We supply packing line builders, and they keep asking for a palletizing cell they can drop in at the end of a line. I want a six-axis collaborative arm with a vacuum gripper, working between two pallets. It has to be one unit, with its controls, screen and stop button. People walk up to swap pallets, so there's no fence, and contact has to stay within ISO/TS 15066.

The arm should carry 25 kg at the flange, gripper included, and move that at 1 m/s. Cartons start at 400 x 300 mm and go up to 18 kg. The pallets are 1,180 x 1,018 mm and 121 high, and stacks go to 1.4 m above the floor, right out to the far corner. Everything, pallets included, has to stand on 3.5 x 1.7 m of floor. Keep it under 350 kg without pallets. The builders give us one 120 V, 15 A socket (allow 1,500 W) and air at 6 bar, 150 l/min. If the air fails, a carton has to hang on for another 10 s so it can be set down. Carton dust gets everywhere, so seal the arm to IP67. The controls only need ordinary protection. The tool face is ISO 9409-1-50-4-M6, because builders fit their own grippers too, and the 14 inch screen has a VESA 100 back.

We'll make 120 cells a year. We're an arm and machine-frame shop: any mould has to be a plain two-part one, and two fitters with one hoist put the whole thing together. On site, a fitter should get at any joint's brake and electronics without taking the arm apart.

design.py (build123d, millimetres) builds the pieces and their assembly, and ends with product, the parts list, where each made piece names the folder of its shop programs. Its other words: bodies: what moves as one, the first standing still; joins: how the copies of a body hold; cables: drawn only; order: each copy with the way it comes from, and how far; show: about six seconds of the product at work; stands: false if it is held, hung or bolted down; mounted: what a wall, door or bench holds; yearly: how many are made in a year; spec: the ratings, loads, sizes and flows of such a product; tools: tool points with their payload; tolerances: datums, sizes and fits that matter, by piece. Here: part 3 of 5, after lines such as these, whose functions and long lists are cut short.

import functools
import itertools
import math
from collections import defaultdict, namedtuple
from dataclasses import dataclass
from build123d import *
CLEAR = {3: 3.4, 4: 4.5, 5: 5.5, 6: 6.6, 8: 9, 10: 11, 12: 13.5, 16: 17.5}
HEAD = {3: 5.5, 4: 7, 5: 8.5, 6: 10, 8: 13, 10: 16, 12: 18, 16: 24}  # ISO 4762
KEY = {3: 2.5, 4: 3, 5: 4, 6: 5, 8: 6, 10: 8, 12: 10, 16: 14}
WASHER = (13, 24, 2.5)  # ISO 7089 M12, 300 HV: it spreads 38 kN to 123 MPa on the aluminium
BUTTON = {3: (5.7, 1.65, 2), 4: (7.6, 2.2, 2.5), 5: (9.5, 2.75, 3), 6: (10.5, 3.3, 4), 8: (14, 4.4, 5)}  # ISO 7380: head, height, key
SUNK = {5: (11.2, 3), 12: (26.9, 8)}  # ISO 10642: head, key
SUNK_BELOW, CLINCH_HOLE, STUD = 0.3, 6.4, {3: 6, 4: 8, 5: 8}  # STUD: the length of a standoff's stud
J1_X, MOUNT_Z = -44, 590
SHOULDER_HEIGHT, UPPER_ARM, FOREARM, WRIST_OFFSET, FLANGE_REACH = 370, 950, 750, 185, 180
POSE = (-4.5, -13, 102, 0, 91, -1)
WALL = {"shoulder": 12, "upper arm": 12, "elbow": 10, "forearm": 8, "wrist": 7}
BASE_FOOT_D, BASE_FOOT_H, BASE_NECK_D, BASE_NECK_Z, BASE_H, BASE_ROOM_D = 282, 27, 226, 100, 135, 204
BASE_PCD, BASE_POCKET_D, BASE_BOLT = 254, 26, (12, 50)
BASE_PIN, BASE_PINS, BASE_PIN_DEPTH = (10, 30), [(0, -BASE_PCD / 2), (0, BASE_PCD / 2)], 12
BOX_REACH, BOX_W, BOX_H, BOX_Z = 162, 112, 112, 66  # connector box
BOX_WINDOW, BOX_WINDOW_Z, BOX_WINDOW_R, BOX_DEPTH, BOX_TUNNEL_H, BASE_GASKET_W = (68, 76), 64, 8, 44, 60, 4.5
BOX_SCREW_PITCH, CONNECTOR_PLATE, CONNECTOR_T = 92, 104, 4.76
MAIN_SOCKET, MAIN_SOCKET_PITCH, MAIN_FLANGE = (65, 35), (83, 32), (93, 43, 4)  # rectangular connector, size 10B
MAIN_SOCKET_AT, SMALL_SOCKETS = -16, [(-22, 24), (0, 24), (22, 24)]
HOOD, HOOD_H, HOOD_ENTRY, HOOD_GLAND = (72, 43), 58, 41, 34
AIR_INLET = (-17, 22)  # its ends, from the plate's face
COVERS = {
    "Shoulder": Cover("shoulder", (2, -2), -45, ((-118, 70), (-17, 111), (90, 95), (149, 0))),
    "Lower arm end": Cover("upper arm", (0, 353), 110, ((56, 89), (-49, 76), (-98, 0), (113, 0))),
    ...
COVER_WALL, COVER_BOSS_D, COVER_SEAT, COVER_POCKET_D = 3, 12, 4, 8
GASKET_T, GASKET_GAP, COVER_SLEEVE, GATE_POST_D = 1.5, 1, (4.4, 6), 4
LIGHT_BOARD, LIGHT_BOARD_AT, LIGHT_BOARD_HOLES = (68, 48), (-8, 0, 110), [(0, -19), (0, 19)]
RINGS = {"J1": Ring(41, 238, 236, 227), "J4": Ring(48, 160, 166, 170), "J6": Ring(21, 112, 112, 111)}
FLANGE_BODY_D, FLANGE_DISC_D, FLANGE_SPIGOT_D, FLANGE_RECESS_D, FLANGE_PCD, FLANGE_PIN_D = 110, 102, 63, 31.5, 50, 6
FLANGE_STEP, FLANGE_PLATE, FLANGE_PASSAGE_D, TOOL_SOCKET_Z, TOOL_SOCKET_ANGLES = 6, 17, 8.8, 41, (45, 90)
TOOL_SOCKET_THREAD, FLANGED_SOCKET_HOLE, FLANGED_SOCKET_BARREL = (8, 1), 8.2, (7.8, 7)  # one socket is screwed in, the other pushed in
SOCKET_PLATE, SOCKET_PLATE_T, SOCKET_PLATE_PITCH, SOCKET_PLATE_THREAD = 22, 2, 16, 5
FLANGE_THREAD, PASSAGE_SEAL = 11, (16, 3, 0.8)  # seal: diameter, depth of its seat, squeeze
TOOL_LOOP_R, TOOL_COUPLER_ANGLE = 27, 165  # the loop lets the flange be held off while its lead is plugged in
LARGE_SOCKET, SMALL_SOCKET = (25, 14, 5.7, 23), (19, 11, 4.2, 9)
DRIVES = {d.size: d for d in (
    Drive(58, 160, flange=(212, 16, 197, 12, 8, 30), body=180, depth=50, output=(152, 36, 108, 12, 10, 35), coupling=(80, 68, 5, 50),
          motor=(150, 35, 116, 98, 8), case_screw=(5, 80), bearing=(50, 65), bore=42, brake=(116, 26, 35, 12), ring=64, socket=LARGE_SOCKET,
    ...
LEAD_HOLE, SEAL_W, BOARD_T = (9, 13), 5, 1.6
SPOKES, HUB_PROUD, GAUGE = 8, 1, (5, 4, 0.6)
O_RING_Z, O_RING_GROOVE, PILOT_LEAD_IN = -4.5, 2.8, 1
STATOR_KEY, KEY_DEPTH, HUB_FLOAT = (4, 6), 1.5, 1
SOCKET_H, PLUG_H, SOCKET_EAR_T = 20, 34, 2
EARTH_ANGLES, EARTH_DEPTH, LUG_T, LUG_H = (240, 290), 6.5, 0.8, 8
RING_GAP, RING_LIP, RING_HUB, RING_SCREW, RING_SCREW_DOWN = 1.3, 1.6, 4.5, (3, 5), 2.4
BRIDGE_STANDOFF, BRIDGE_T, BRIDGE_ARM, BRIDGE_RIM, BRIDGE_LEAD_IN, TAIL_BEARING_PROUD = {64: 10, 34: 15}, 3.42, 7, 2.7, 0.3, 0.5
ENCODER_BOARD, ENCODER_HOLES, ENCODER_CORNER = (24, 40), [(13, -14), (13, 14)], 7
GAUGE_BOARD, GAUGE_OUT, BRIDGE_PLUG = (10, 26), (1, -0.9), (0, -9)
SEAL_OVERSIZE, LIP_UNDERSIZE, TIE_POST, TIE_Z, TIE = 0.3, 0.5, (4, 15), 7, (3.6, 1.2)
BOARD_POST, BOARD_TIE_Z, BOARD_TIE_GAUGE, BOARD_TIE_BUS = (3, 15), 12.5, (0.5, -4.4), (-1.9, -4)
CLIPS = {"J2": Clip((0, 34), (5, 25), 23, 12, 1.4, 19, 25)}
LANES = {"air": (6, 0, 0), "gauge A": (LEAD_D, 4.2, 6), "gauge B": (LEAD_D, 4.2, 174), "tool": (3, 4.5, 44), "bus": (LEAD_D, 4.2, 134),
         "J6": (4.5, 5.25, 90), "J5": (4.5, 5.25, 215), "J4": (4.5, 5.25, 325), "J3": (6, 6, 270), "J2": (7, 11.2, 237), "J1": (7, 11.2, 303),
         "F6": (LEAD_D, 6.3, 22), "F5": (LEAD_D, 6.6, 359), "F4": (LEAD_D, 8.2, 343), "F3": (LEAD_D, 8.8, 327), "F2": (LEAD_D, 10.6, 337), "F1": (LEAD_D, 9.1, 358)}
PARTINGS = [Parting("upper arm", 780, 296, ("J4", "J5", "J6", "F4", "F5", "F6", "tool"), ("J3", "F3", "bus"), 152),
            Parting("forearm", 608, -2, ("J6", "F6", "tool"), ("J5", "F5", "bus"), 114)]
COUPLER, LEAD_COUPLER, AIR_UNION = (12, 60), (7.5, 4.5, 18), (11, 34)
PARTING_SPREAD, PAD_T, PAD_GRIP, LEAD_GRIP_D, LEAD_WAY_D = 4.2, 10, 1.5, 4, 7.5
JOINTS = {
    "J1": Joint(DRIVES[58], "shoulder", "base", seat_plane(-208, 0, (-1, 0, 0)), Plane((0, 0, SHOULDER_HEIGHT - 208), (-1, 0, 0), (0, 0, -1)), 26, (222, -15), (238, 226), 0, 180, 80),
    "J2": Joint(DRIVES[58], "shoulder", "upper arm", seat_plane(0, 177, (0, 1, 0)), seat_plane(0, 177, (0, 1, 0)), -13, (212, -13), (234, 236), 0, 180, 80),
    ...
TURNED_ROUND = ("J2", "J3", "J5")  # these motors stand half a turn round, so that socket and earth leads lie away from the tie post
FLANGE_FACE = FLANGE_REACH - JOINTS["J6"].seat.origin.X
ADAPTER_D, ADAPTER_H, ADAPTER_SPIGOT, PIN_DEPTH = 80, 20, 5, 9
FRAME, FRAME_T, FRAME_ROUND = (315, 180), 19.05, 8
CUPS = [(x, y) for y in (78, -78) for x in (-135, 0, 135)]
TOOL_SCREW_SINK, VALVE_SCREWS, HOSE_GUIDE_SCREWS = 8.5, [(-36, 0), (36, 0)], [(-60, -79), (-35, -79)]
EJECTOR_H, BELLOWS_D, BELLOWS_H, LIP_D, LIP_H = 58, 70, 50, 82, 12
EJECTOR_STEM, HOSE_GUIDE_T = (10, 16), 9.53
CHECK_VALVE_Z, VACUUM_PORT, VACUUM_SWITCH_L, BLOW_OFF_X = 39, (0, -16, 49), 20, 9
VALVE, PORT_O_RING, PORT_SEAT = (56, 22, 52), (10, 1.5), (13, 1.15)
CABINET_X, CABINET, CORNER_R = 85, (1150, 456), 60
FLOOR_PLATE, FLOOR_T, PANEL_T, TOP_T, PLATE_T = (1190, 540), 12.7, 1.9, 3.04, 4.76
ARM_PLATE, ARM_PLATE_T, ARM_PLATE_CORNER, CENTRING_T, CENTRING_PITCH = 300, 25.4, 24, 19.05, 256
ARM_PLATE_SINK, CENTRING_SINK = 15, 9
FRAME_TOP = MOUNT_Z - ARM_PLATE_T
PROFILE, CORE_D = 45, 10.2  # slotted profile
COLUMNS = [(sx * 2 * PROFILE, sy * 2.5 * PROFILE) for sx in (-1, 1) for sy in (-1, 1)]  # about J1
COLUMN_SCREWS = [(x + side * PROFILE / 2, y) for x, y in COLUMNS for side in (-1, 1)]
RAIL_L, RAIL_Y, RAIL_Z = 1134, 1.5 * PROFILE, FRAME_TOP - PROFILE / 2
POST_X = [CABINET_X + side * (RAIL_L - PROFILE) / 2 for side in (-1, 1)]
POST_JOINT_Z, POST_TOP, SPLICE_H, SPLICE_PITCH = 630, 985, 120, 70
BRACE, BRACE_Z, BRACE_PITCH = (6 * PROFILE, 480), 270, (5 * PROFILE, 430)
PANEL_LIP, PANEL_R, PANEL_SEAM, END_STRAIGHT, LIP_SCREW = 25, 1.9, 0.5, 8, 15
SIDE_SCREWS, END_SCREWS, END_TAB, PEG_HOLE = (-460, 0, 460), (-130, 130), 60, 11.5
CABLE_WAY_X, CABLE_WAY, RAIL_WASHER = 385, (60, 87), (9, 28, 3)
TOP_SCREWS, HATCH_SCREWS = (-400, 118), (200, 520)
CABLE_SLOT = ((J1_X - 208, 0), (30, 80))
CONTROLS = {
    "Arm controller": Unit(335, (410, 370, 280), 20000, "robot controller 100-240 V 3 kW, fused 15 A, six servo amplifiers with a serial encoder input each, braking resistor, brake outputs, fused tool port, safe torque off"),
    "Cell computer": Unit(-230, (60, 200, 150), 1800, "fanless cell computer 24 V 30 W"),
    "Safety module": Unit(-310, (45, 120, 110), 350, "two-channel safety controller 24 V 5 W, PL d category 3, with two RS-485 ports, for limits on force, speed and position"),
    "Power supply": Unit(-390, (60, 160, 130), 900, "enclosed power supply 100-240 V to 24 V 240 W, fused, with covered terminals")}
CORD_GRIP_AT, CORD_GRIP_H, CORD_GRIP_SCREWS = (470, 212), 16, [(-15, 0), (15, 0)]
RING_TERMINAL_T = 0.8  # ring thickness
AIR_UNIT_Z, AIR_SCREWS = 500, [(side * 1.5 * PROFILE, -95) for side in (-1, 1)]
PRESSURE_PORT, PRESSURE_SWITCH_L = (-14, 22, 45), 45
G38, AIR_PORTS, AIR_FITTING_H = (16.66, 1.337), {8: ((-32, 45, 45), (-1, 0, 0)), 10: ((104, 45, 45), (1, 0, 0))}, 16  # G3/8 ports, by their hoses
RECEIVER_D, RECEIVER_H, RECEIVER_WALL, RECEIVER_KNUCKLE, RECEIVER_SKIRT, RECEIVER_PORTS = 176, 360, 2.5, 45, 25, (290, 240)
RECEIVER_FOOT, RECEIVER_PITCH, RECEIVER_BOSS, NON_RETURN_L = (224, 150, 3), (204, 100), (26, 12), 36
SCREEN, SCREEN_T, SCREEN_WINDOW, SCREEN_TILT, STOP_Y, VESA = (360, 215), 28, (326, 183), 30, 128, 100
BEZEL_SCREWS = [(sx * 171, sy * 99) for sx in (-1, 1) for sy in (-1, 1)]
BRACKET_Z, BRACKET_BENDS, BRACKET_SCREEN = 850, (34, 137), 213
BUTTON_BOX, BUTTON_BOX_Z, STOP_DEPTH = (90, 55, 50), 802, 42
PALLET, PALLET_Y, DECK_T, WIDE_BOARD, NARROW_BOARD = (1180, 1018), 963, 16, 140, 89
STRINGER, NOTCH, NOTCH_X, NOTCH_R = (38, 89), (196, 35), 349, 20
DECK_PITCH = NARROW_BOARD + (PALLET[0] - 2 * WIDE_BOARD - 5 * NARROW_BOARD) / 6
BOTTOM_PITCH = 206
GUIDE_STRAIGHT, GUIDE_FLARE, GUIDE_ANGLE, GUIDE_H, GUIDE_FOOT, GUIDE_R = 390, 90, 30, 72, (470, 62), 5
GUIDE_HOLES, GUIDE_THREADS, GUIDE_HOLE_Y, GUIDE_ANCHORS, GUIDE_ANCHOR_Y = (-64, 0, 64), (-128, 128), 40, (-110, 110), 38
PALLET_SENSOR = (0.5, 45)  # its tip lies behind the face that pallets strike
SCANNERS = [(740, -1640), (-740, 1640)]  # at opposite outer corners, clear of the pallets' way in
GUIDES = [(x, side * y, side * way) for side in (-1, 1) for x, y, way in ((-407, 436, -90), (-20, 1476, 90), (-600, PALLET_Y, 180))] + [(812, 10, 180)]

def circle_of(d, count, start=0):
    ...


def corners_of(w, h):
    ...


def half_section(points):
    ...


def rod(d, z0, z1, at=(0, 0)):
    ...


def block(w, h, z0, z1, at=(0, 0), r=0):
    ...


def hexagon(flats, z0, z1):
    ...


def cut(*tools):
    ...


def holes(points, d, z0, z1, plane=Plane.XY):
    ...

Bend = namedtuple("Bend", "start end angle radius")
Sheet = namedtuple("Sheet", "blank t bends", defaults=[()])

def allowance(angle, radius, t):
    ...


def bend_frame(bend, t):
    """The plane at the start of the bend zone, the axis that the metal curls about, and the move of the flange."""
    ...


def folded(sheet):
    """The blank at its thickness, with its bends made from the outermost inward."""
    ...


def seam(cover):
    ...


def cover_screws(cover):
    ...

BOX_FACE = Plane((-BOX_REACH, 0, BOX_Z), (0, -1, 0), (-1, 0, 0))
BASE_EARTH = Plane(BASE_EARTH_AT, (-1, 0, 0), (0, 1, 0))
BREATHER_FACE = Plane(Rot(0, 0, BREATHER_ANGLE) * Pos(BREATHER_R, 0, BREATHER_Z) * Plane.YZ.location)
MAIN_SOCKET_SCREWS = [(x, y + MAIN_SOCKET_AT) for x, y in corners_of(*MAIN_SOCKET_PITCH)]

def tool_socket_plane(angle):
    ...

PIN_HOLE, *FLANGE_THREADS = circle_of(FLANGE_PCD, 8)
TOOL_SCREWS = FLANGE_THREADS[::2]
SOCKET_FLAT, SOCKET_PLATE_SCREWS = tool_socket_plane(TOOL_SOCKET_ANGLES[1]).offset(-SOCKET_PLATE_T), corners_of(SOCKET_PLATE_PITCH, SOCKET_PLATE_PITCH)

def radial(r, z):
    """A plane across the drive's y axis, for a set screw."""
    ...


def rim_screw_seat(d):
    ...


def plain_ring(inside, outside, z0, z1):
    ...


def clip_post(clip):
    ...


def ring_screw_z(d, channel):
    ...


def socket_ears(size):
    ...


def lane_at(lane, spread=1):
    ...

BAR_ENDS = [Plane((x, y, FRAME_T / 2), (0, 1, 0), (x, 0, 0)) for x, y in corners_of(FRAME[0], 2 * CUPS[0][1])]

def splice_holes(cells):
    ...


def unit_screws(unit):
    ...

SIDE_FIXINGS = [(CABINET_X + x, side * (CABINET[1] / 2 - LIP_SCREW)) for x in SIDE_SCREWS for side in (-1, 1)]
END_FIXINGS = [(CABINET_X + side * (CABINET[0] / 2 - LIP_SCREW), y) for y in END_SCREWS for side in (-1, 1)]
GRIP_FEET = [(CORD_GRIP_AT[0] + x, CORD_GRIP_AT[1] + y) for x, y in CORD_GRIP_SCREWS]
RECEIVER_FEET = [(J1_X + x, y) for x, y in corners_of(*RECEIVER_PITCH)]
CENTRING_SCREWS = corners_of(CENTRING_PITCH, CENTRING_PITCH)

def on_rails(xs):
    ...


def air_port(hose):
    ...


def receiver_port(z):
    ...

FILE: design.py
def make_non_return_valve():
    """It lets air from the hose to the thread, and is drawn open."""
    with BuildPart() as valve:
        add([rod(G38[0], -8, 0), hexagon(19, 0, NON_RETURN_L - 10), rod(14, 0, NON_RETURN_L)])
        cut(rod(6, -8, NON_RETURN_L), rod(8, NON_RETURN_L - AIR_FITTING_H, NON_RETURN_L))
    return valve.part


def make_air_knob():
    with BuildPart() as knob:
        revolve(half_section([(0, 0), (19, 0), (19, 26, 3), (0, 26)]))
        add(block(44, 10, 10, 34, r=3))
    return knob.part


# ================================================================ operator's screen and buttons
def screen_bracket_sheet():
    low, high = BRACKET_BENDS
    with BuildSketch() as blank:
        with Locations((0, -14)):
            RectangleRounded(2 * PROFILE, BRACKET_SCREEN, 5, align=(Align.CENTER, Align.MIN))
        with Locations((0, BRACKET_SCREEN)):
            RectangleRounded(VESA + 20, VESA + 20, 6)
            with Locations(corners_of(VESA, VESA)):  # VESA 100
                Circle(2.5, mode=Mode.SUBTRACT)
        with Locations((-PROFILE / 2, 0), (PROFILE / 2, 0)):
            Circle(CLEAR[8] / 2, mode=Mode.SUBTRACT)
    return Sheet(blank.sketch, PLATE_T, [Bend((-PROFILE, high), (PROFILE, high), -90, 6), Bend((-PROFILE, low), (PROFILE, low), 90 - SCREEN_TILT, 6)])


def make_screen_bracket():
    return folded(screen_bracket_sheet())


def bezel_sheet():
    with BuildSketch() as blank:
        RectangleRounded(*SCREEN, 8)
        with Locations((0, STOP_Y - 12)):
            RectangleRounded(56, 72, 20)
        RectangleRounded(*SCREEN_WINDOW, 3, mode=Mode.SUBTRACT)
        with Locations((0, STOP_Y)):
            Circle(11.15, mode=Mode.SUBTRACT)  # 22 mm panel hole, IEC 60947-5-1
        with Locations(BEZEL_SCREWS):
            Circle(2.5, mode=Mode.SUBTRACT)
    return Sheet(blank.sketch, PLATE_T)


def make_bezel():
    return folded(bezel_sheet())


def make_touch_screen():
    with BuildPart() as screen:
        add([block(SCREEN[0] - 2, SCREEN[1] - 2, 0, SCREEN_T, r=8), block(SCREEN_WINDOW[0] - 2, SCREEN_WINDOW[1] - 2, SCREEN_T, SCREEN_T + 3, r=3)])
        add(block(250, 40, 0, 14, (0, -SCREEN[1] / 2), 5))  # connector ledge
        cut(*holes(corners_of(VESA, VESA), 4, 0, 10), *holes(BEZEL_SCREWS, 4, SCREEN_T - 10, SCREEN_T))
    return screen.part


def make_stop_button():
    with BuildPart() as button:
        revolve(half_section([(0, -16), (11, -16), (11, 0), (14.75, 0), (14.75, 11, 1), (10, 11), (10, 20), (15, 20), (15, 39, 4), (0, 39)]))
    return button.part


def make_stop_contacts():
    with BuildPart() as contacts:
        revolve(half_section([(0, -STOP_DEPTH), (19, -STOP_DEPTH, 3), (19, 0), (11, 0), (11, -14), (0, -14)]))
    return contacts.part


BUTTON_BOX_SCREWS = [(side * PROFILE / 2, -40) for side in (-1, 1)]


def make_button_box():
    w, h, deep = BUTTON_BOX
    with BuildPart() as box:
        add([block(w, h, 0, deep - 3, r=4), block(w - 16, 30, 0, PLATE_T, (0, -38), 4)])
        cut(*holes(BUTTON_BOX_SCREWS, CLEAR[8], 0, PLATE_T))
    return box.part


def make_button_box_lid():
    with BuildPart() as lid:
        add(block(*BUTTON_BOX[:2], 0, 3, r=4))
    return lid.part


def make_push_button():
    with BuildPart() as button:
        revolve(half_section([(0, 0), (14, 0), (14, 4), (11, 4), (11, 9, 2), (0, 9)]))
    return button.part


# ================================================================ connectors
def make_main_connector():
    """Rectangular connector with its angled hood and gland."""
    w, h, t = MAIN_FLANGE
    with BuildPart() as plug:
        add([block(w, h, 0, t, r=4), block(*HOOD, t, HOOD_H, r=5), block(MAIN_SOCKET[0] - 1, MAIN_SOCKET[1] - 1, -14, 0, r=2)])
        add(Plane.XZ.location * rod(26, 0, HOOD_GLAND, (0, HOOD_ENTRY)))
        cut(*holes(corners_of(*MAIN_SOCKET_PITCH), CLEAR[4], 0, t))
    return plug.part


def make_connector_latch():
    with BuildPart() as latch:
        add(block(HOOD[0] + 3, HOOD[1] + 8, 16, 24, r=6))
        cut(block(*HOOD, 16, 24, r=5))
    return latch.part


def make_round_socket(m):
    with BuildPart() as socket:
        add([rod(m, -9, m), hexagon(m + 4, 0, 3)])
        cut(rod(m - 3, 4, m), block(1.5, m / 2, 4, m, (0, m / 4 - 0.8)))
    return socket.part


def make_flanged_socket():
    with BuildPart() as socket:
        add([rod(FLANGED_SOCKET_BARREL[0], -FLANGED_SOCKET_BARREL[1], 0), block(SOCKET_PLATE, SOCKET_PLATE, 0, SOCKET_PLATE_T, r=3), rod(12, SOCKET_PLATE_T, 7), rod(8, 7, 12)])
        cut(rod(5, 8, 12), block(1.5, 4, 8, 12, (0, 1.2)), *holes(SOCKET_PLATE_SCREWS, CLEAR[3], 0, SOCKET_PLATE_T))
    return socket.part


def make_tool_plug():
    with BuildPart() as plug:
        add([rod(10, 3.5, 19), Plane.YZ.location * rod(7, 0, 17, (0, 14))])
        cut(rod(8, 3.5, 8))
    return plug.part


def make_air_inlet():
    inside, outside = AIR_INLET
    with BuildPart() as union:
        add([rod(12, -9, 0), rod(10.5, inside, -9), hexagon(16, 0, 4), rod(14, 4, outside)])
        cut(rod(LANES["air"][0], inside, inside + 14), rod(4, inside, outside), rod(8, outside - 16, outside))
    return union.part


def make_cord_grip():
    with BuildPart() as grip:
        add(block(46, 14, 0, CORD_GRIP_H, r=4))
        cut(*holes(CORD_GRIP_SCREWS, CLEAR[6], 0, CORD_GRIP_H), Plane.XZ.location * rod(9.2, -8, 8, (0, CORD_GRIP_H / 2)))
    return grip.part


def make_mains_plug():
    with BuildPart() as plug:
        add([block(26, 26, 0, 27, r=5), Plane.YZ.location * rod(13, 13, 33, (0, 13.5))])
        add([*[block(17.5, 1.52, 15.5, 21.85, (-21.75, y)) for y in (-6.35, 6.35)], Plane.YZ.location * rod(4.75, -33.6, -13, (0, 6.8))])  # NEMA 5-15P
    return plug.part


def make_air_coupling():
    with BuildPart() as nipple:
        add([hexagon(17, 0, 22), rod(12, 22, 42)])
        cut(rod(7.2, 0, 42))
    return nipple.part


# ================================================================ floor guides and pallets
GUIDE_LIFT = GUIDE_R + PLATE_T - allowance(90, GUIDE_R, PLATE_T) / 2


def floor_guide_sheet():
    half, zone = GUIDE_STRAIGHT / 2, allowance(90, GUIDE_R, PLATE_T) / 2
    neck, (length, foot) = half - 20, GUIDE_FOOT
    with BuildSketch() as blank:
        with Locations((0, zone + 1)):
            RectangleRounded(GUIDE_STRAIGHT + 2 * GUIDE_FLARE, GUIDE_H - zone - 1, 5, align=(Align.CENTER, Align.MIN))
        with Locations((0, -foot)):
            RectangleRounded(length, foot - 20, 12, align=(Align.CENTER, Align.MIN))
        Rectangle(2 * neck, 50)
        with Locations((-33, -foot), (33, -foot)):
            SlotCenterToCenter(42, 28, rotation=90, mode=Mode.SUBTRACT)
        with Locations([(x, GUIDE_HOLE_Y) for x in GUIDE_HOLES] + [(side * (half + x), 54) for side in (-1, 1) for x in (28, 70)] + [(x, -GUIDE_ANCHOR_Y) for x in GUIDE_ANCHORS]):
            Circle(6.25, mode=Mode.SUBTRACT)
    return Sheet(blank.sketch, PLATE_T, [Bend((-half, zone + 1), (-half, GUIDE_H), GUIDE_ANGLE, GUIDE_R), Bend((half, GUIDE_H), (half, zone + 1), GUIDE_ANGLE, GUIDE_R),
                                         Bend((neck, 0), (-neck, 0), 90, GUIDE_R)])


def make_floor_guide():
    with BuildPart() as guide:
        add(folded(floor_guide_sheet()))
        cut(*holes([(x, GUIDE_HOLE_Y) for x in GUIDE_THREADS], 12, 0, PLATE_T))  # M12 x 1 for a sensor
    return guide.part


def sensor_hood_sheet():
    with BuildSketch() as blank:
        Polygon((-28, -18), (28, -18), (28, 60), (16, 92), (-16, 92), (-28, 60), align=None)
        fillet(blank.vertices(), 4)
        Circle(6.25, mode=Mode.SUBTRACT)
    return Sheet(blank.sketch, TOP_T, [Bend((-28, 30), (28, 30), 90, 4)])


def make_sensor_hood():
    return folded(sensor_hood_sheet())


def make_pallet_sensor():
    with BuildPart() as sensor:
        add(rod(12, *PALLET_SENSOR))
    return sensor.part


def make_sensor_nut():
    with BuildPart() as nut:
        add(hexagon(18, 0, 6))
        cut(rod(12, 0, 6))
    return nut.part


def make_safety_scanner():
    """On its floor stand. It looks out through the waist, 300 above the floor."""
    with BuildPart() as scanner:
        add([block(110, 110, 0, 6, r=8), block(50, 50, 0, 200, r=4), block(104, 104, 200, 280, r=12), rod(80, 280, 320), rod(104, 320, 345)])
        cut(*holes(corners_of(84, 84), CLEAR[8], 0, 6))
    return scanner.part


def make_pallet():
    height, inner = 2 * DECK_T + STRINGER[1], [k * DECK_PITCH for k in range(-2, 3)]
    lines, ends = [k * (PALLET[1] - STRINGER[0]) / 2 for k in (-1, 0, 1)], [k * (PALLET[0] - WIDE_BOARD) / 2 for k in (-1, 1)]
    nails = [x + k * 42 for x in ends for k in (-1, 0, 1)] + [x + k * 18 for x in inner for k in (-1, 1)]
    with BuildPart() as pallet:
        add([block(PALLET[0], STRINGER[0], DECK_T, height - DECK_T, (0, y)) for y in lines])
        cut(*[Plane.XZ.location * block(NOTCH[0], 2 * NOTCH[1], -PALLET[1], PALLET[1], (side * NOTCH_X, DECK_T), NOTCH_R) for side in (-1, 1)])
        for z, narrow in ((height - DECK_T, inner), (0, (-BOTTOM_PITCH, 0, BOTTOM_PITCH))):
            add([block(w, PALLET[1], z, z + DECK_T, (x, 0)) for w, xs in ((WIDE_BOARD, ends), (NARROW_BOARD, narrow)) for x in xs])
        cut(*holes([(x, y) for x in nails for y in lines], 7, height - 3, height))  # sunk nail heads
    return pallet.part

# ================================================================ standard fasteners
def make_cap_screw(m, length):
    with BuildPart() as screw:
        revolve(half_section([(0, -length), (m / 2, -length), (m / 2, 0), (HEAD[m] / 2, 0), (HEAD[m] / 2, m), (0, m)]))
        cut(hexagon(KEY[m], 0.45 * m, m))
    return screw.part


def make_button_screw(m, length):
    d, h, key = BUTTON[m]
    with BuildPart() as screw:
        revolve(half_section([(0, -length), (m / 2, -length), (m / 2, 0), (d / 2, 0), (d / 2, 0.2 * h), (0.4 * d, 0.65 * h), (0.25 * d, h), (0, h)]))
        cut(hexagon(key, 0.3 * h, h))
    return screw.part


def make_sunk_screw(m, length):
    d, key = SUNK[m]
    with BuildPart() as screw:
        revolve(half_section([(0, -length), (m / 2, -length), (m / 2, (m - d) / 2), (d / 2, 0), (0, 0)]))
        cut(hexagon(key, -0.38 * m, 0))
    return screw.part


def make_clinch_nut():
    with BuildPart() as nut:
        revolve(half_section([(2.5, -0.9), (CLINCH_HOLE / 2, -0.9), (CLINCH_HOLE / 2, 0), (4.35, 0), (4.35, 2), (2.5, 2)]))
    return nut.part


def make_washer(inside, outside, t):
    return plain_ring(inside, outside, 0, t)


def make_set_screw(m, length):
    with BuildPart() as screw:
        revolve(half_section([(0, -length), (m / 2, -length, m / 6), (m / 2, 0), (0, 0)]))
        cut(hexagon(m / 2, -m / 2, 0))
    return screw.part


def make_tapping_screw():
    with BuildPart() as screw:
        revolve(half_section([(0, -9.5), (1.45, -9.5, 0.8), (1.45, 0), (2.8, 0), (2.8, 2.2, 0.8), (0, 2.2)]))
        cut(block(3, 0.7, 1, 3), block(0.7, 3, 1, 3))
    return screw.part


def make_dowel(d, length):
    with BuildPart() as pin:
        revolve(half_section([(0, 0), (d / 2, 0, d / 10), (d / 2, length, d / 10), (0, length)]))
    return pin.part


# ================================================================ where each copy stands, what holds it, and when it goes in
PLACES, BODIES, JOINS, GROUPS, TIES = defaultdict(list), {"base": []}, [], [], defaultdict(list)
STANDARD = {"Clinch nut": "CLINCH M5", "Tapping screw": "TAPPING 2.9x9.5", "Sensor nut": "ISO4035 M12x1", "Washer M12": "ISO7089 M12",
            "Port O-ring": "ORING {}x{}".format(*PORT_O_RING), **{f"Reducer O-ring {n}": "ORING {}x{}".format(*d.o_ring) for n, d in DRIVES.items()}}
SCREW_KINDS = {"Screw": ("ISO4762", "thread lock"), "Cover screw": ("ISO4762", "nylon patch"), "Button screw": ("ISO7380", "nylon patch"),
               "Sealed screw": ("ISO7380", "thread lock"), "Sunk screw": ("ISO10642", "nylon patch"), "Set screw": ("ISO4026", "thread lock"),
               "Earth screw": ("ISO4762", "nylon patch")}
FLIP = Rot(180, 0, 0)
X, Y, Z = (1, 0, 0), (0, 1, 0), (0, 0, 1)
DOWN, WORLD = (0, 0, -1), Location()

LINK = {"base": Pos(J1_X, 0, MOUNT_Z)}
LINK["shoulder"] = LINK["base"] * Rot(0, 0, POSE[0]) * Pos(0, 0, SHOULDER_HEIGHT) * Rot(0, -90, 0)
LINK["upper arm"] = LINK["shoulder"] * Rot(0, POSE[1], 0)
LINK["elbow"] = LINK["upper arm"] * Pos(UPPER_ARM, 0, 0) * Rot(0, POSE[2], 0)
LINK["forearm"] = LINK["elbow"] * Rot(POSE[3], 0, 0)
LINK["wrist"] = LINK["forearm"] * Pos(FOREARM, 0, 0) * Rot(0, POSE[4], 0)
LINK["flange"] = LINK["wrist"] * JOINTS["J6"].seat.location * Rot(0, 0, POSE[5])
AXES = {name: LINK[j.carrier] * j.seat.location for name, j in JOINTS.items()}
OUTPUTS = {name: LINK[j.follower] * j.seen.location for name, j in JOINTS.items()}
TURNED = {name: Rot(0, 0, 180 * (name in TURNED_ROUND)) for name in JOINTS}
MOTORS = {name: AXES[name] * TURNED[name] for name in JOINTS}
TOOL = LINK["flange"] * Pos(0, 0, FLANGE_FACE)
CHANNELS = "AB"


def point(frame, p=(0, 0, 0)):
    return [round(v, 4) for v in (frame * Pos(*p)).position]


def way(frame, v=Z):
    return [round(c, 7) for c in ((frame * Pos(*v)).position - frame.position).normalized()]


def place(piece, body, spot):
    PLACES[piece].append(spot)
    name = f"{piece}-{len(PLACES[piece])}"
    BODIES.setdefault(body, []).append(name)
    return name


def pattern(piece, body, frame, points, z=0, turn=WORLD):
    return [place(piece, body, frame * Pos(*p, z) * turn) for p in points]


def screws(size, body, frame, points, z=0, turn=WORLD, kind="Screw"):
    norm, lock = SCREW_KINDS[kind]
    name = f"{kind} M{size[0]}x{size[1]} with {lock}"
    STANDARD[name] = f"{norm} M{size[0]}x{size[1]}"
    return pattern(name, body, frame, points, z, turn)


def dowel(size, pressed_in, body, spot):
    name = f"Dowel {size[0]}x{size[1]}"
    STANDARD[name], pin = name.replace("Dowel", "ISO2338"), place(name, body, spot)
    JOINS.append([pin, pressed_in, "press"])
    return pin


def put(copies, frame=WORLD, side=Z, travel=60):
    return {"put": [copies] if isinstance(copies, str) else copies, "from": way(frame, side), "travel": travel}


def put_along(copies, frame, path):
    return {"put": copies, "path": [[math.hypot(*move) * c for c in way(frame, move)] for move in path]}


def group(name, first, *steps):
    GROUPS.append({"group": name, "steps": [{"put": [first] if isinstance(first, str) else first}, *steps]})
    return "@" + name


def standoffs(size, body, frame, points, z, turn=WORLD):
    return pattern("Standoff M{}x{}".format(*size), body, frame, points, z, turn)


def encoder_board_frame(name, channel):
    d = JOINTS[name].drive
    return AXES[name] * Rot(0, 0, 180 * channel) * Pos(d.board_edge, 0, d.brake_end - d.standoffs[channel]) * FLIP


def board_tie_frame(name, channel):
    return encoder_board_frame(name, channel) * Pos(*ENCODER_HOLES[0], BOARD_T + BOARD_TIE_Z) * Rot(0, 0, 180)


def gauge_board_frame(name, channel):
    d = JOINTS[name].drive
    return OUTPUTS[name] * Rot(0, 0, 180 * channel) * Pos(d.sensor_bore / 2 + 2 + GAUGE_BOARD[0] / 2, 0, d.top)


def socket_frame(name):
    d = JOINTS[name].drive
    return MOTORS[name] * Pos(0, d.socket_y, d.bridge[0]) * FLIP


def socket_names(size):
    return ["Motor socket", "Motor plug"] if size == SMALL_SOCKET else ["Large motor socket", "Large motor plug"]


def housing_lugs(name):
    """The lug of the motor's earth core, and that of the lead which carries the earth across the joint."""
    d = JOINTS[name].drive
    return [MOTORS[name] * Pos(*at, d.rear) * Rot(0, 0, angle + 90) * FLIP for at, angle in zip(d.earth_holes, EARTH_ANGLES)]


def sensor_lug(name):
    d = JOINTS[name].drive
    return OUTPUTS[name] * TURNED[name] * Pos(*d.hub_threads[1], d.top) * Rot(0, 0, -30)


def fit_lugs(m, body, frames):
    return [put([place(f"Earth lug M{m}", body, f) for f in frames], frames[0], Z, 130),
            put([s for f in frames for s in screws((m, 6), body, f, [(0, 0)], LUG_T, kind="Earth screw")], frames[0], Z, 130)]


def tie_on(where, piece, post, body, frame):
    TIES[where].append(place(piece, body, frame))
    JOINS.append([TIES[where][-1], post, "tie"])


def tie_up(name, *ends):
    """The step that pulls a joint's ties tight, on its sensor or on its boards."""
    return {"put": [tie for end in ends or ("sensor", "boards") for tie in TIES[name, end]], "in_place": "tied"}


def fit_encoder(name, channel):
    """Steps for one channel's ring and board. A post in place of the board's second screw takes the tie of its two leads."""
    j, frame, board = JOINTS[name], AXES[name], encoder_board_frame(name, channel)
    d, link = j.drive, j.carrier
    piece, body, on, seat = (("Encoder ring", f"{name} rotor", frame, d.flats / 2), ("Output encoder ring", j.follower, OUTPUTS[name] * TURNED[name], d.tail_seat / 2))[channel]
    screw = on * radial(seat + RING_SCREW[1], ring_screw_z(d, channel)).location
    (post,) = standoffs(BOARD_POST, link, board, ENCODER_HOLES[:1], BOARD_T)
    tie_on((name, "boards"), "Board cable tie", post, link, board_tie_frame(name, channel))
    return [put(place(f"{piece} {d.size}", body, on), frame, DOWN, 130), put(screws(RING_SCREW, body, screw, [(0, 0)], kind="Set screw"), screw, Z, 80),
            put(standoffs((3, d.standoffs[channel]), link, frame, d.board_holes[channel], d.brake_end, FLIP), board, Z, 130),
            put(place("Encoder board", link, board), board, Z, 130), put([post, *screws((3, 6), link, board, ENCODER_HOLES[1:], BOARD_T)], board, Z, 130)]


def fit_tail(name, guide):
    """Steps for the bearing on the guide's tail, its bridge, and the motor socket that shares two of the bridge's screws."""
    j, motor, socket = JOINTS[name], MOTORS[name], socket_frame(name)
    d, link, (bore, _, width) = j.drive, j.carrier, j.drive.tail_bearing
    inner, outer = (place(f"Tail bearing {ring} ring {bore}", body, motor * Pos(0, 0, d.tail_shoulder - width)) for ring, body in (("inner", j.follower), ("outer", link)))
    JOINS.append([inner, guide, "press"])
    return [put(copies, motor, DOWN, 130) for copies in (
        [inner, outer], standoffs((3, BRIDGE_STANDOFF[d.ring]), link, motor, d.bridge_holes, d.brake_end, FLIP),
        place(f"Tail bridge {d.size}", link, motor * Pos(0, 0, d.bridge[0])), screws((3, 8), link, motor, d.far_holes, d.bridge[0], FLIP),
        [place(piece, link, socket) for piece in socket_names(d.socket)], screws((3, 10), link, socket, socket_ears(d.socket), SOCKET_EAR_T))]


def fit_drive(name):
    """Builds a drive on its reducer, and gives the steps that screw it into its link.

    Brake, encoders and plugs lie behind a cover, except at J4: there the harness is parted, and the forearm comes off first.
    The elbow holds no drive, so a straight driver reaches all of J4's hub screws through its cover's opening."""
    j, frame, motor, seen = JOINTS[name], AXES[name], MOTORS[name], OUTPUTS[name]
    d, link, spin = j.drive, j.carrier, f"{name} rotor"
    case, stator, spring, outer, brake = (place(f"{p} {d.size}", link, motor) for p in ("Motor housing", "Stator", "Wave spring", "Bearing outer ring", "Brake"))
    wave, shaft, rotor, inner, disc = (place(f"{p} {d.size}", spin, frame) for p in ("Wave generator", "Rotor shaft", "Rotor", "Bearing inner ring", "Brake disc"))
    flange, spline = (place(f"{p} {d.size}", link, frame) for p in ("Output bearing outer ring", "Circular spline"))
    output, cup, guide, liner = (place(f"{p} {d.size}", j.follower, seen) for p in ("Output bearing inner ring", "Flexspline", "Cable guide", "Guide liner"))
    JOINS.extend([[stator, case, "glue"], [rotor, shaft, "glue"], [guide, output, "press"]])
    JOINS.append([inner, shaft, "glue"])  # slides on in retaining compound of medium strength, as a press would load the wave generator
    key = motor * radial(d.motor[0] / 2 - KEY_DEPTH + STATOR_KEY[1], d.key_z).location
    behind = lambda copies: put(copies, frame, DOWN, 130)
    drive = group(
        f"{name} drive", [flange, spline, output, cup, wave],
        behind(dowel(d.long_pin, flange, link, frame * Pos(*d.flange_pin, -d.pin[1] / 2))),
        {"put": [place(f"Reducer O-ring {d.size}", link, frame * Pos(0, 0, O_RING_Z))], "in_place": "opened"},
        put(guide, frame, DOWN, 200),
        behind(group(f"{name} shaft", shaft, behind(rotor))),
        behind(screws(d.coupling[2:], spin, frame, d.shaft_holes, d.back, FLIP)),
        behind([inner, outer]),
        behind(group(f"{name} motor", case, put(spring, frame, Z, 80), put(stator, frame, Z, 80), put(screws(STATOR_KEY, link, key, [(0, 0)], kind="Set screw"), key))),
        behind(screws(d.case_screw, link, frame, d.case_holes, d.rear, FLIP)),
        *fit_lugs(d.earth_thread, link, housing_lugs(name)),
        behind([brake, disc]),
        behind(screws((3, d.brake[2]), link, frame, d.brake_holes, d.brake_end, FLIP)),
        *fit_encoder(name, 0), *fit_tail(name, guide), *fit_encoder(name, 1), put(liner, frame, DOWN, 240),
        *[behind(standoffs(c.post, link, motor, [clip_post(c)], d.brake_end, FLIP)) for joint, c in CLIPS.items() if joint == name],
        *[tie_up(name, "boards")] * (name == "J4"))
    steps = [put(drive, frame, Z, 240), put(screws(d.flange[4:], link, frame, d.flange_holes, d.flange[1]), frame)]
    if name in RINGS:
        band = place(f"{name} ring", link, frame * Pos(0, 0, j.spigot[1]))
        JOINS.append([band, f"{link.capitalize()}-1", "glue"])  # an elastic adhesive, as warm ABS grows more than the casting
        steps.append(put(band, frame, Z, 90))
    return steps


def parting_frame(parting, lane):
    across, side = lane_at(lane, PARTING_SPREAD)
    return LINK[parting.link] * Pos(parting.x, parting.y + side, across) * Rot(0, 90, 0)


def fit_parting(parting, path):
    """Steps for a pad, which is folded in through the cover's opening, and for what is pushed into it."""
    link, name = parting.link, parting.link.capitalize()
    pad = place(f"{name} harness pad", link, parting_frame(parting, "air") * Pos(0, 0, -PAD_T / 2))
    piece = lambda lane: "Air union" if lane == "air" else "Line coupler" if lane in JOINTS else "Lead coupler"
    held = [place(piece(lane), link, parting_frame(parting, lane)) for lane in ("air", *parting.lines)]
    JOINS.extend([[pad, f"{name}-1", "glue"], *([copy, pad, "press"] for copy in held)])
    return [{"put": [pad], "in_place": "opened"}, put_along(held, LINK[link], path)]


def fit_harness():
    """Steps that make the bundle fast in upper arm, forearm and shoulder."""
    steps = fit_parting(PARTINGS[0], [(50, 0, 0), (40, 40, 0), (180, 80, 0)]) + fit_parting(PARTINGS[1], [(60, 0, 0), (0, -30, 0), (150, -110, 0)])
    for name, c in CLIPS.items():
        link, frame = JOINTS[name].carrier, MOTORS[name] * Pos(*c.at, JOINTS[name].drive.brake_end - c.post[1]) * FLIP
        steps += [put_along([place(f"{name} P-clip", link, frame)], frame, [(0, 0, 15), (0, 30, 0), (0, 20, 100)]),
                  put(screws((c.post[0], 10), link, frame, [(c.screw, 0)], 2 * c.t, kind="Button screw"), frame, Z, 120)]
    return steps


def fit_sensor(name):
    """Steps for a joint's torque sensor, its rim screws, the lip seal, and the hub screws that close the joint.

    Both dowels are pressed into the bare disc on an anvil, so no press force passes the spokes or the reducer's bearing.
    Each channel reads four bridges in parallel, a quarter turn apart: torque adds up, tilt and side force cancel."""
    j, frame = JOINTS[name], OUTPUTS[name]
    d, link, last = j.drive, j.follower, name == "J6"
    sensor, seal = (place(f"{p} {d.size}", link, frame) for p in ("Torque sensor", "Lip seal"))
    boards = [place("Gauge board", link, gauge_board_frame(name, channel)) for channel in (0, 1)]
    gauges = [place("Strain gauge", link, frame * Rot(0, 0, 360 * k / SPOKES) * Pos(d.gauge_r, 0, d.top - d.pocket_depth)) for k in range(SPOKES)]
    JOINS.extend([*([copy, sensor, "glue"] for copy in boards + gauges), [seal, "Tool flange-1" if last else f"{link.capitalize()}-1", "press"]])
    hub_pin, rim_pin = (dowel(d.pin, sensor, link, frame * Pos(*at, face - d.pin[1] / 2)) for at, face in ((d.hub_pin, d.output[1]), (d.rim_pin, d.top)))
    (post,) = standoffs(TIE_POST, link, frame * TURNED[name], [d.tie_post], d.top)
    tie_on((name, "sensor"), f"{name} cable tie", post, link, frame * TURNED[name] * Pos(0, 0, d.top + TIE_Z))
    steps = [put(hub_pin, frame, DOWN), put(rim_pin, frame), put([*boards, *gauges, post], frame), *fit_lugs(4, link, [sensor_lug(name)])]
    if last:  # the flange is pushed on over this seal, so the seal is bonded to the sensor's rim first
        JOINS.append([seal, sensor, "glue"])
        steps.append(put(seal, frame, DOWN, 130))
    unit = group(f"{name} sensor", sensor, *steps)
    rim = screws(d.sensor[5:], link, frame, d.rim_holes, *((FLANGE_FACE - 2 * FLANGE_STEP + 1,) if last else (rim_screw_seat(d), FLIP)))
    side = Z if last else DOWN
    return put(unit, frame, side, 140), put(rim, frame, side, 110), put(seal, frame, side, 220), put(screws(d.output[4:], link, frame, d.hub_holes, d.top), frame, Z, 280)


def fit_cover(name):
    c = COVERS[name]
    frame = LINK[c.link] * seam(c).location
    cover, gasket, sleeves = place(f"{name} cover", c.link, frame), place(f"{name} gasket", c.link, frame), pattern("Cover sleeve", c.link, frame, cover_screws(c))
    JOINS.extend([[gasket, f"{c.link.capitalize()}-1", "glue"], *([sleeve, cover, "press"] for sleeve in sleeves)])
    steps = [put(sleeves, frame, DOWN, 20)]
    if name == "Shoulder":
        lens, board = place("Status lens", c.link, frame), frame * Pos(*LIGHT_BOARD_AT)
        JOINS.append([lens, cover, "glue"])
        steps += [put(lens, frame, DOWN, 160), put(place("Light board", c.link, board), frame, DOWN, 120),
                  put(pattern("Tapping screw", c.link, board, LIGHT_BOARD_HOLES, 0, FLIP), frame, DOWN, 120)]
    return [put(gasket, frame, Z, 120), put(group(f"{name.lower()} cover", cover, *steps), frame, Z, 150),
            put(screws((4, 12), c.link, frame, cover_screws(c), COVER_SEAT, kind="Cover screw"), frame, Z, 150)]


CONNECTORS, ARM_EARTH = LINK["base"] * BOX_FACE.location, LINK["base"] * BASE_EARTH.location
TOOL_SOCKETS = [LINK["flange"] * plane.location for plane in (tool_socket_plane(TOOL_SOCKET_ANGLES[0]), SOCKET_FLAT)]
ROTARY_FITTING, TOOL_LOOP_Z = TOOL * Pos(0, 0, -FLANGE_PLATE) * FLIP, -FLANGE_PLATE - LEAD_COUPLER[1] / 2


def under_flange(angle):
    """A frame on the tool lead's loop, which lies under the flange's plate; z runs along the lead."""
    return TOOL * Rot(0, 0, angle) * Pos(TOOL_LOOP_R, 0, TOOL_LOOP_Z) * Rot(90, 0, 0)


def fit_arm():
    """Each tie is pulled while its room is open. J4's leads are plugged, threaded and tied before that drive goes into the forearm."""
    cast = {link: place(link.capitalize(), link, LINK[link]) for link in ("base", *WALL)}
    drive, sensor = {name: fit_drive(name) for name in JOINTS}, {name: fit_sensor(name) for name in JOINTS}
    shoulder = group("shoulder", cast["shoulder"], *drive["J1"], *drive["J2"])
    upper = group("upper arm", cast["upper arm"], *sensor["J2"][:3], *drive["J3"])
    elbow = group("elbow", cast["elbow"], *sensor["J3"][:3], *sensor["J4"][:3])
    forearm = group("forearm", cast["forearm"], *drive["J4"], *drive["J5"])
    wrist = group("wrist", cast["wrist"], *sensor["J5"][:3])
    plug, breather, (plain, flanged) = CONNECTORS * Pos(0, MAIN_SOCKET_AT, CONNECTOR_T), LINK["base"] * BREATHER_FACE.location, TOOL_SOCKETS
    coupler = place("Lead coupler", "flange", under_flange(TOOL_COUPLER_ANGLE))
    flange = group(  # the sockets go in with their leads loose, which are then crimped into one half of the coupler
        "tool flange", place("Tool flange", "flange", LINK["flange"]), put(place("Rotary air fitting", "flange", ROTARY_FITTING), ROTARY_FITTING),
        put(place("Tool socket", "flange", plain), plain), put(place("Flanged tool socket", "flange", flanged), flanged),
        put(screws((3, 6), "flange", flanged, SOCKET_PLATE_SCREWS, SOCKET_PLATE_T, kind="Sealed screw"), flanged),
        put(coupler, ROTARY_FITTING))
    connectors = group(
        "connector plate", place("Connector plate", "base", CONNECTORS),
        *[put(pattern(piece, "base", CONNECTORS, [at], CONNECTOR_T), CONNECTORS) for piece, at in zip(("Feedback socket", "Base socket", "Air inlet"), SMALL_SOCKETS)])
    gaskets = [place("Foot gasket", "base", LINK["base"] * Pos(0, 0, GASKET_GAP) * FLIP), place("Connector gasket", "base", CONNECTORS * Pos(0, BOX_WINDOW_Z - BOX_Z, -GASKET_GAP))]
    JOINS.extend([*([gasket, cast["base"], "glue"] for gasket in gaskets), ["Passage seal-1", "Tool flange-1", "press"], [coupler, "Tool flange-1", "glue"]])
    return group(
        "arm", cast["base"], *sensor["J1"][:3], put(shoulder, AXES["J1"], DOWN, 240), sensor["J1"][3], tie_up("J1"),
        put(upper, AXES["J2"], Z, 240), sensor["J2"][3], tie_up("J2"), put(elbow, AXES["J3"], Z, 200), sensor["J3"][3], tie_up("J3"),
        put(forearm, AXES["J4"], DOWN, 170), sensor["J4"][3], tie_up("J4", "sensor"), put(wrist, AXES["J5"], Z, 160), sensor["J5"][3], tie_up("J5"),
        *drive["J6"], sensor["J6"][0], sensor["J6"][3], tie_up("J6"), put(flange, TOOL),
        put(pattern("Sealing washer", "flange", TOOL, JOINTS["J6"].drive.rim_holes, -2 * FLANGE_STEP), TOOL), sensor["J6"][1],
        put(place("Passage seal", "flange", TOOL * Pos(0, 0, -FLANGE_STEP - PASSAGE_SEAL[1])), TOOL), *fit_harness(), put(gaskets[0], WORLD, DOWN), put(gaskets[1], CONNECTORS),
        put(place("Breather", "base", breather), breather), put(place("Contact washer", "base", ARM_EARTH), ARM_EARTH),
        put([place(piece, "base", ARM_EARTH * Pos(0, 0, 1)) for piece in ("Earth terminal", "Earth terminal sleeve")], ARM_EARTH),
        put(screws((6, 12), "base", ARM_EARTH, [(0, 0)], 1 + RING_TERMINAL_T, kind="Earth screw"), ARM_EARTH),
        put(connectors, CONNECTORS),
        put(screws((4, 12), "base", CONNECTORS, corners_of(BOX_SCREW_PITCH, BOX_SCREW_PITCH), CONNECTOR_T, kind="Button screw"), CONNECTORS),
        put([place("Main connector", "base", plug), place("Connector latch", "base", plug)], plug),
        put(screws((4, 8), "base", CONNECTORS, MAIN_SOCKET_SCREWS, CONNECTOR_T + MAIN_FLANGE[2], kind="Sealed screw"), plug),
        *[step for name in COVERS for step in fit_cover(name)])


UNDER_FRAME = TOOL * Pos(0, 0, ADAPTER_H + FRAME_T)
EJECTORS = [UNDER_FRAME * Pos(x, y) * Rot(0, 0, 0 if y > 0 else 180) for x, y in CUPS]


def fit_gripper():
    top = TOOL * Pos(0, 0, ADAPTER_H)
    adapter = place("Gripper adapter", "flange", TOOL)
    pin = dowel((FLANGE_PIN_D, 28), adapter, "flange", TOOL * Pos(*PIN_HOLE, -PIN_DEPTH))
    steps = [put(place("Hose guide", "flange", top * Pos(0, 0, -HOSE_GUIDE_T)), TOOL, DOWN),
             put(screws((6, 20), "flange", top, HOSE_GUIDE_SCREWS, -HOSE_GUIDE_T, FLIP, "Button screw"), TOOL, DOWN)]
    for end in BAR_ENDS:
        cap = place("End cap", "flange", top * end.location)
        JOINS.append([cap, "Gripper frame-1", "press"])
        steps.append(put(cap, top * end.location, Z, 20))
    for stem in EJECTORS:
        cup, port = stem * Pos(0, 0, EJECTOR_H), stem * Pos(VACUUM_PORT) * Rot(90, 0, 0)
        ejector = place("Ejector", "flange", stem)
        inserts = [place("Ejector cartridge", "flange", stem * Pos(0, 4, 33) * Rot(-90, 0, 0)), place("Ejector check valve", "flange", stem * Pos(0, 0, CHECK_VALVE_Z))]
        JOINS.extend([insert, ejector, "press"] for insert in inserts)  # push fits on rubber, as sold
        steps += [put([ejector, *inserts], TOOL), put(place("Vacuum switch", "flange", port), port, Z, 30),
                  put([place("Cup bellows", "flange", cup), place("Suction cup lip", "flange", cup * Pos(0, 0, BELLOWS_H))], TOOL)]
    o_ring = lambda face: put(place("Port O-ring", "flange", face * Pos(0, 0, PORT_O_RING[1] / 2 - PORT_SEAT[1])), TOOL, Z, 140)
    return [put(group("adapter", adapter, put(pin, TOOL, DOWN)), TOOL), o_ring(top), put(group("gripper", place("Gripper frame", "flange", top), *steps), TOOL),
            put(screws((6, 40), "flange", UNDER_FRAME, TOOL_SCREWS, -TOOL_SCREW_SINK), TOOL, Z, 180),
            o_ring(UNDER_FRAME), put(place("Gripper valve", "flange", UNDER_FRAME), TOOL, Z, 140),
            put(screws((6, 12), "flange", UNDER_FRAME, VALVE_SCREWS, 3, kind="Button screw"), TOOL, Z, 140),
            put(place("Tool plug", "flange", TOOL_SOCKETS[0]), TOOL_SOCKETS[0])]


def facing(origin, normal):
    """A frame on an upright face: y is up, z the normal."""
    return Plane(origin, Vector(Z).cross(Vector(normal)), normal).location


def slot_nuts(frame, points):
    return pattern("Slot nut M8", "base", frame, points, 0, Rot(0, 0, -90))


def bolt_on(piece, frame, points):
    """Steps for a plate that is screwed to slot nuts."""
    return [put(place(piece, "base", frame) if isinstance(piece, str) else piece, frame),
            put(screws((8, 16), "base", frame, points, PLATE_T, kind="Button screw"), frame)]


POST_FACE = POST_X[1] + PROFILE / 2
AIR_UNIT = facing((J1_X, -3 * PROFILE, AIR_UNIT_Z), (0, -1, 0))
RECEIVER = Pos(J1_X, 0, FLOOR_T)
RECEIVER_IN, RECEIVER_OUT = (RECEIVER * receiver_port(z).location for z in RECEIVER_PORTS)
PRESSURE_SWITCH = AIR_UNIT * Pos(PRESSURE_PORT) * Rot(90, 0, 0)
BUTTONS, BRACKET = facing((POST_FACE, 0, BUTTON_BOX_Z), X), facing((POST_FACE, 0, BRACKET_Z), X)
SCREEN_BACK = BRACKET * math.prod((bend_frame(b, PLATE_T)[2] for b in screen_bracket_sheet().bends[::-1]), start=WORLD) * Pos(0, BRACKET_SCREEN, PLATE_T)


def earth_stud(at, normal, lead):
    return Plane(at, lead, normal).location


# The floor plate is the earth bus. Each strap runs from a sheet's stud to one on the floor plate: end panels, side panels, top cover, hatch.
END_INSIDE, SIDE_INSIDE = CABINET[0] / 2 - PANEL_T, CABINET[1] / 2 - PANEL_T
EARTH_STRAPS = [(earth_stud((CABINET_X + s * END_INSIDE, -70, 50), (-s, 0, 0), (0, -1, 0)), earth_stud((CABINET_X + s * (END_INSIDE - 55), -110, FLOOR_T), Z, (0, -1, 0))) for s in (-1, 1)]
EARTH_STRAPS += [(earth_stud((CABINET_X + 50 * s, s * SIDE_INSIDE, 310), (0, -s, 0), DOWN), earth_stud((-40, s * 165, FLOOR_T), Z, X)) for s in (-1, 1)]
EARTH_STRAPS += [(earth_stud((x, y, FRAME_TOP), DOWN, lead), earth_stud((x + 30, y, FLOOR_T), Z, lead)) for x, y, lead in ((-400, 150, (-1, 0, 0)), (545, 120, X))]
MAIN_EARTH = earth_stud((590, 70, FLOOR_T), Z, (-1, 0, 0))  # to the controller's earth terminal
ARM_STRAP = earth_stud((-230, 135, FLOOR_T), Z, (-1, 0, 0))  # to the arm's base


def earthed(sheet, frames):
    """Steps for studs that are welded to a sheet before it is coated, each with its ring terminal and nut."""
    steps = []
    for frame in frames:
        stud, *lug, nut = (place(f"Earth {piece}", "base", frame * Pos(0, 0, z)) for piece, z in (("stud", 0), ("terminal", 1), ("terminal sleeve", 1), ("nut", 1 + RING_TERMINAL_T)))
        JOINS.append([stud, sheet, "weld"])
        steps += [put(copy, frame, Z, 20) for copy in (stud, lug, nut)]
    return steps


def fit_panel(piece, frame, xs, stud):
    panel, lip = place(piece, "base", frame), frame * Pos(0, FRAME_TOP - PANEL_T, LIP_SCREW) * Rot(90, 0, 0)
    nuts = pattern("Clinch nut", "base", lip, [(x, 0) for x in xs])
    JOINS.extend([nut, panel, "press"] for nut in nuts)
    guard = [guarded("Cable way guard", panel, frame * Pos(CABLE_WAY_X, 0))] if piece == "Side panel" else []
    return group(panel.lower(), panel, put(nuts, lip, Z, 10), *earthed(panel, [stud]), *guard)


def guarded(piece, sheet, frame):
    guard = place(piece, "base", frame)
    JOINS.append([guard, sheet, "glue"])
    return {"put": [guard], "in_place": "opened"}  # a strip cut to length and pushed on along the edge, drawn without its butt joint

def fit_cabinet():
    floor, top, across = Pos(0, 0, FLOOR_T), Pos(0, 0, FRAME_TOP), Rot(0, 0, 90)
    on_sheets, on_floor = zip(*EARTH_STRAPS)
    steps = [*earthed("Floor plate-1", [MAIN_EARTH, *on_floor, ARM_STRAP]), put(screws((6, 12), "base", floor, SIDE_FIXINGS))]  # these heads are the side panels' pegs
    uprights = [("Column", Pos(J1_X + x, y)) for x, y in COLUMNS] + [(piece, Pos(x, 0) * across) for piece, x in zip(("Rear post", "Front post"), POST_X)]
    for piece, at in uprights:  # the floor plate lies on trestles
        steps += [put(place(piece, "base", floor * at)), put(screws((12, 40), "base", at, corners_of(PROFILE, 0)[:2], SUNK_BELOW, FLIP, "Sunk screw"), WORLD, DOWN)]
    steps += [put(place("Air receiver", "base", RECEIVER), travel=600), put(screws((6, 12), "base", floor, RECEIVER_FEET, RECEIVER_FOOT[2], kind="Button screw"), travel=600),
              put([place("Non-return valve", "base", RECEIVER_IN), place("Air fitting 8", "base", RECEIVER_OUT)], RECEIVER_IN, Z, 200)]
    braces = [facing((J1_X + side * 3 * PROFILE, 0, BRACE_Z), (side, 0, 0)) for side in (-1, 1)]
    steps.append(put([nut for b in braces for nut in slot_nuts(b, corners_of(*BRACE_PITCH))] + slot_nuts(AIR_UNIT, AIR_SCREWS), travel=600))
    steps += [step for k, b in enumerate(braces, 1) for step in (*bolt_on("Brace", b, corners_of(*BRACE_PITCH)), guarded("Brace grommet", f"Brace-{k}", b))]
    steps += [put(pattern("Cord grip", "base", floor, [CORD_GRIP_AT])), put(screws((6, 25), "base", floor, GRIP_FEET, CORD_GRIP_H))]
    for side in (-1, 1):
        on_posts = [facing((x, side * PROFILE, RAIL_Z), (0, side, 0)) for x in POST_X]
        on_rail = [facing((J1_X + x, side * 2 * PROFILE, RAIL_Z), (0, side, 0)) for x, y in COLUMNS if side * y > 0]
        faces = on_posts + on_rail  # all four screws are driven from outside
        steps += [put([nut for f in on_posts for nut in slot_nuts(f, [(0, 0)])], travel=120),
                  put(place("Rail", "base", Pos(CABINET_X, side * RAIL_Y, RAIL_Z) * Plane.YZ.location), travel=130),
                  put([place("Slot nut M8", "base", f) for f in on_rail] + pattern("Slot nut M5", "base", top, [(x, side * RAIL_Y) for x in TOP_SCREWS + HATCH_SCREWS]), WORLD, X, 1100),
                  put([place("Rail washer", "base", f * Pos(0, 0, PROFILE)) for f in faces], faces[0], Z, 150),
                  put([s for f in faces for s in screws((8, 60), "base", f, [(0, 0)], PROFILE + RAIL_WASHER[2])], faces[0], Z, 200)]
    steps += bolt_on([place("Air unit", "base", AIR_UNIT), place("Air shut-off knob", "base", AIR_UNIT * Pos(2, 68, 45) * Rot(-90, 0, 0))], AIR_UNIT, AIR_SCREWS)
    steps.append(put(place("Pressure switch", "base", PRESSURE_SWITCH), PRESSURE_SWITCH))
    steps += [put(place(f"Air fitting {hose}", "base", AIR_UNIT * air_port(hose)), AIR_UNIT * air_port(hose)) for hose in AIR_PORTS]
    for side, stud in zip((-1, 1), on_sheets[:2]):
        frame = facing((CABINET_X + side * CABINET[0] / 2, 0, 0), (-side, 0, 0))
        steps.append(put(fit_panel("End panel", frame, END_SCREWS, stud), frame, DOWN, 120))
    plate, collar = top * Pos(J1_X, 0), LINK["base"]
    steps += [*[{"put": screws((6, 12), "base", floor, [(x, y)], PANEL_T, kind="Button screw"), "path": [[0, 0, 90], [(CABINET_X - x) / 5, 0, 0], [0, 2 * y, 0]]} for x, y in END_FIXINGS],
              put(place("Arm plate", "base", plate)), put(pattern("Washer M12", "base", plate, COLUMN_SCREWS, ARM_PLATE_T - ARM_PLATE_SINK)),
              put(screws((12, 40), "base", plate, COLUMN_SCREWS, ARM_PLATE_T - ARM_PLATE_SINK + WASHER[2]))]
    for name, unit in CONTROLS.items():  # each goes in, and comes out, by the open side
        steps += [{"put": [place(name, "base", floor * Pos(unit.x, 0))], "path": [[0, 0, 20], [0, -500, 0]]},
                  {"put": screws((6, 12), "base", floor * Pos(unit.x, 0), unit_screws(unit), 2, kind="Button screw"), "path": [[0, 0, 320], [0, -500, 0]]}]
    for side, stud in zip((-1, 1), on_sheets[2:4]):
        frame = facing((CABINET_X, side * CABINET[1] / 2, 0), (0, -side, 0))
        steps.append({"put": [fit_panel("Side panel", frame, SIDE_SCREWS, stud)], "path": [[0, 0, 7], [0, 120 * side, 0]]})
    for piece, stud in zip(("Top cover", "Hatch"), on_sheets[4:]):
        sheet = place(piece, "base", top)
        steps.append(put(group(piece.lower(), sheet, *earthed(sheet, [stud])), travel=120))
    steps += [put(screws((5, 12), "base", top, on_rails(TOP_SCREWS + HATCH_SCREWS), TOP_T, kind="Sunk screw")),
              put(screws((5, 8), "base", top, SIDE_FIXINGS + END_FIXINGS, TOP_T, kind="Sunk screw")), guarded("Top grommet", "Top cover-1", top * Pos(*CABLE_SLOT[0])),
              put([dowel(BASE_PIN, "Arm plate-1", "base", collar * Pos(*p, BASE_PIN_DEPTH - BASE_PIN[1])) for p in BASE_PINS]),
              put(place("Centring plate", "base", collar)), put(screws((8, 30), "base", collar, CENTRING_SCREWS, CENTRING_T - CENTRING_SINK))]
    return group("cabinet", place("Floor plate", "base", WORLD), *steps)


def fit_base_bolts():
    steps = []
    for x, y in circle_of(BASE_PCD, 4, 45):
        washer, bolt = pattern("Washer M12", "base", LINK["base"], [(x, y)], BASE_FOOT_H), screws(BASE_BOLT, "base", LINK["base"], [(x, y)], BASE_FOOT_H + WASHER[2])
        steps += [{"put": copy, "path": [[0, 0, 75], [3 * x, 3 * y, 0]]} for copy in (washer, bolt)]
    return steps


def fit_screen():
    splices = [("Side splice", facing((POST_X[1], side * PROFILE, POST_JOINT_Z), (0, side, 0)), splice_holes(1)) for side in (-1, 1)]
    splices.append(("Front splice", facing((POST_FACE, 0, POST_JOINT_Z), X), splice_holes(2)))
    front, lid = SCREEN_BACK * Pos(0, 0, SCREEN_T), BUTTONS * Pos(0, 0, BUTTON_BOX[2] - 3)
    bezel, stop, contacts = place("Screen bezel", "base", front), place("Stop button", "base", front * Pos(0, STOP_Y, PLATE_T)), place("Stop contacts", "base", front * Pos(0, STOP_Y))
    station = [place("Button box", "base", BUTTONS), place("Button box lid", "base", lid), place("Reset button", "base", lid * Pos(0, 0, 3)),
               place("Ready lamp", "base", BUTTONS * Pos(12, BUTTON_BOX[1] / 2, 30) * Rot(-90, 0, 0)),
               place("Alarm sounder", "base", BUTTONS * Pos(-20, BUTTON_BOX[1] / 2, 30) * Rot(-90, 0, 0))]
    return [put(place("Screen post", "base", Pos(POST_X[1], 0, POST_JOINT_Z) * Rot(0, 0, 90))),
            put([nut for _, f, points in splices for nut in slot_nuts(f, points)] + slot_nuts(BUTTONS, BUTTON_BOX_SCREWS) + slot_nuts(BRACKET, corners_of(PROFILE, 0)[:2]), travel=420),
            *[step for splice in splices for step in bolt_on(*splice)], *bolt_on("Screen bracket", BRACKET, corners_of(PROFILE, 0)[:2]), *bolt_on(station, BUTTONS, BUTTON_BOX_SCREWS),
            put(place("Touch screen", "base", SCREEN_BACK), front),
            put(screws((4, 12), "base", SCREEN_BACK, corners_of(VESA, VESA), -PLATE_T, FLIP, "Button screw"), front, DOWN),
            put(bezel, front), put(screws((4, 12), "base", front, BEZEL_SCREWS, PLATE_T, kind="Button screw"), front), put(stop, front), put(contacts, front, DOWN)]


GUIDE_FRAMES = [facing((x, y, GUIDE_LIFT), Vector(X).rotate(Axis.Z, angle)) for x, y, angle in GUIDES]
PALLET_SENSORS = [GUIDE_FRAMES[k] * Pos(x, GUIDE_HOLE_Y) for k, x in ((0, GUIDE_THREADS[1]), (3, GUIDE_THREADS[0]))]


def fit_guides():
    steps = [put([place("Floor guide", "base", f) for f in GUIDE_FRAMES], travel=100),
             put([place("Safety scanner", "base", Pos(*at)) for at in SCANNERS], travel=400)]
    for f in PALLET_SENSORS:
        steps += [put(place("Pallet sensor", "base", f), f), put(place("Sensor hood", "base", f * Pos(0, 0, PLATE_T)), f), put(place("Sensor nut", "base", f * Pos(0, 0, PLATE_T + TOP_T)), f, Z, 80)]
    return steps


MAINS_PLUG, AIR_COUPLING = Pos(380, 330), Plane((540, 340, 8.5), Y, X).location
ORDER = [{"put": [fit_cabinet()]}, put(fit_arm(), travel=100), *fit_base_bolts(),
         *fit_screen(), *fit_gripper(), *fit_guides(), put([place("Mains plug", "base", MAINS_PLUG), place("Air coupling", "base", AIR_COUPLING)]),
         put(pattern("Pallet", "base", WORLD, [(0, -PALLET_Y), (0, PALLET_Y)]), WORLD, X, 1400)]
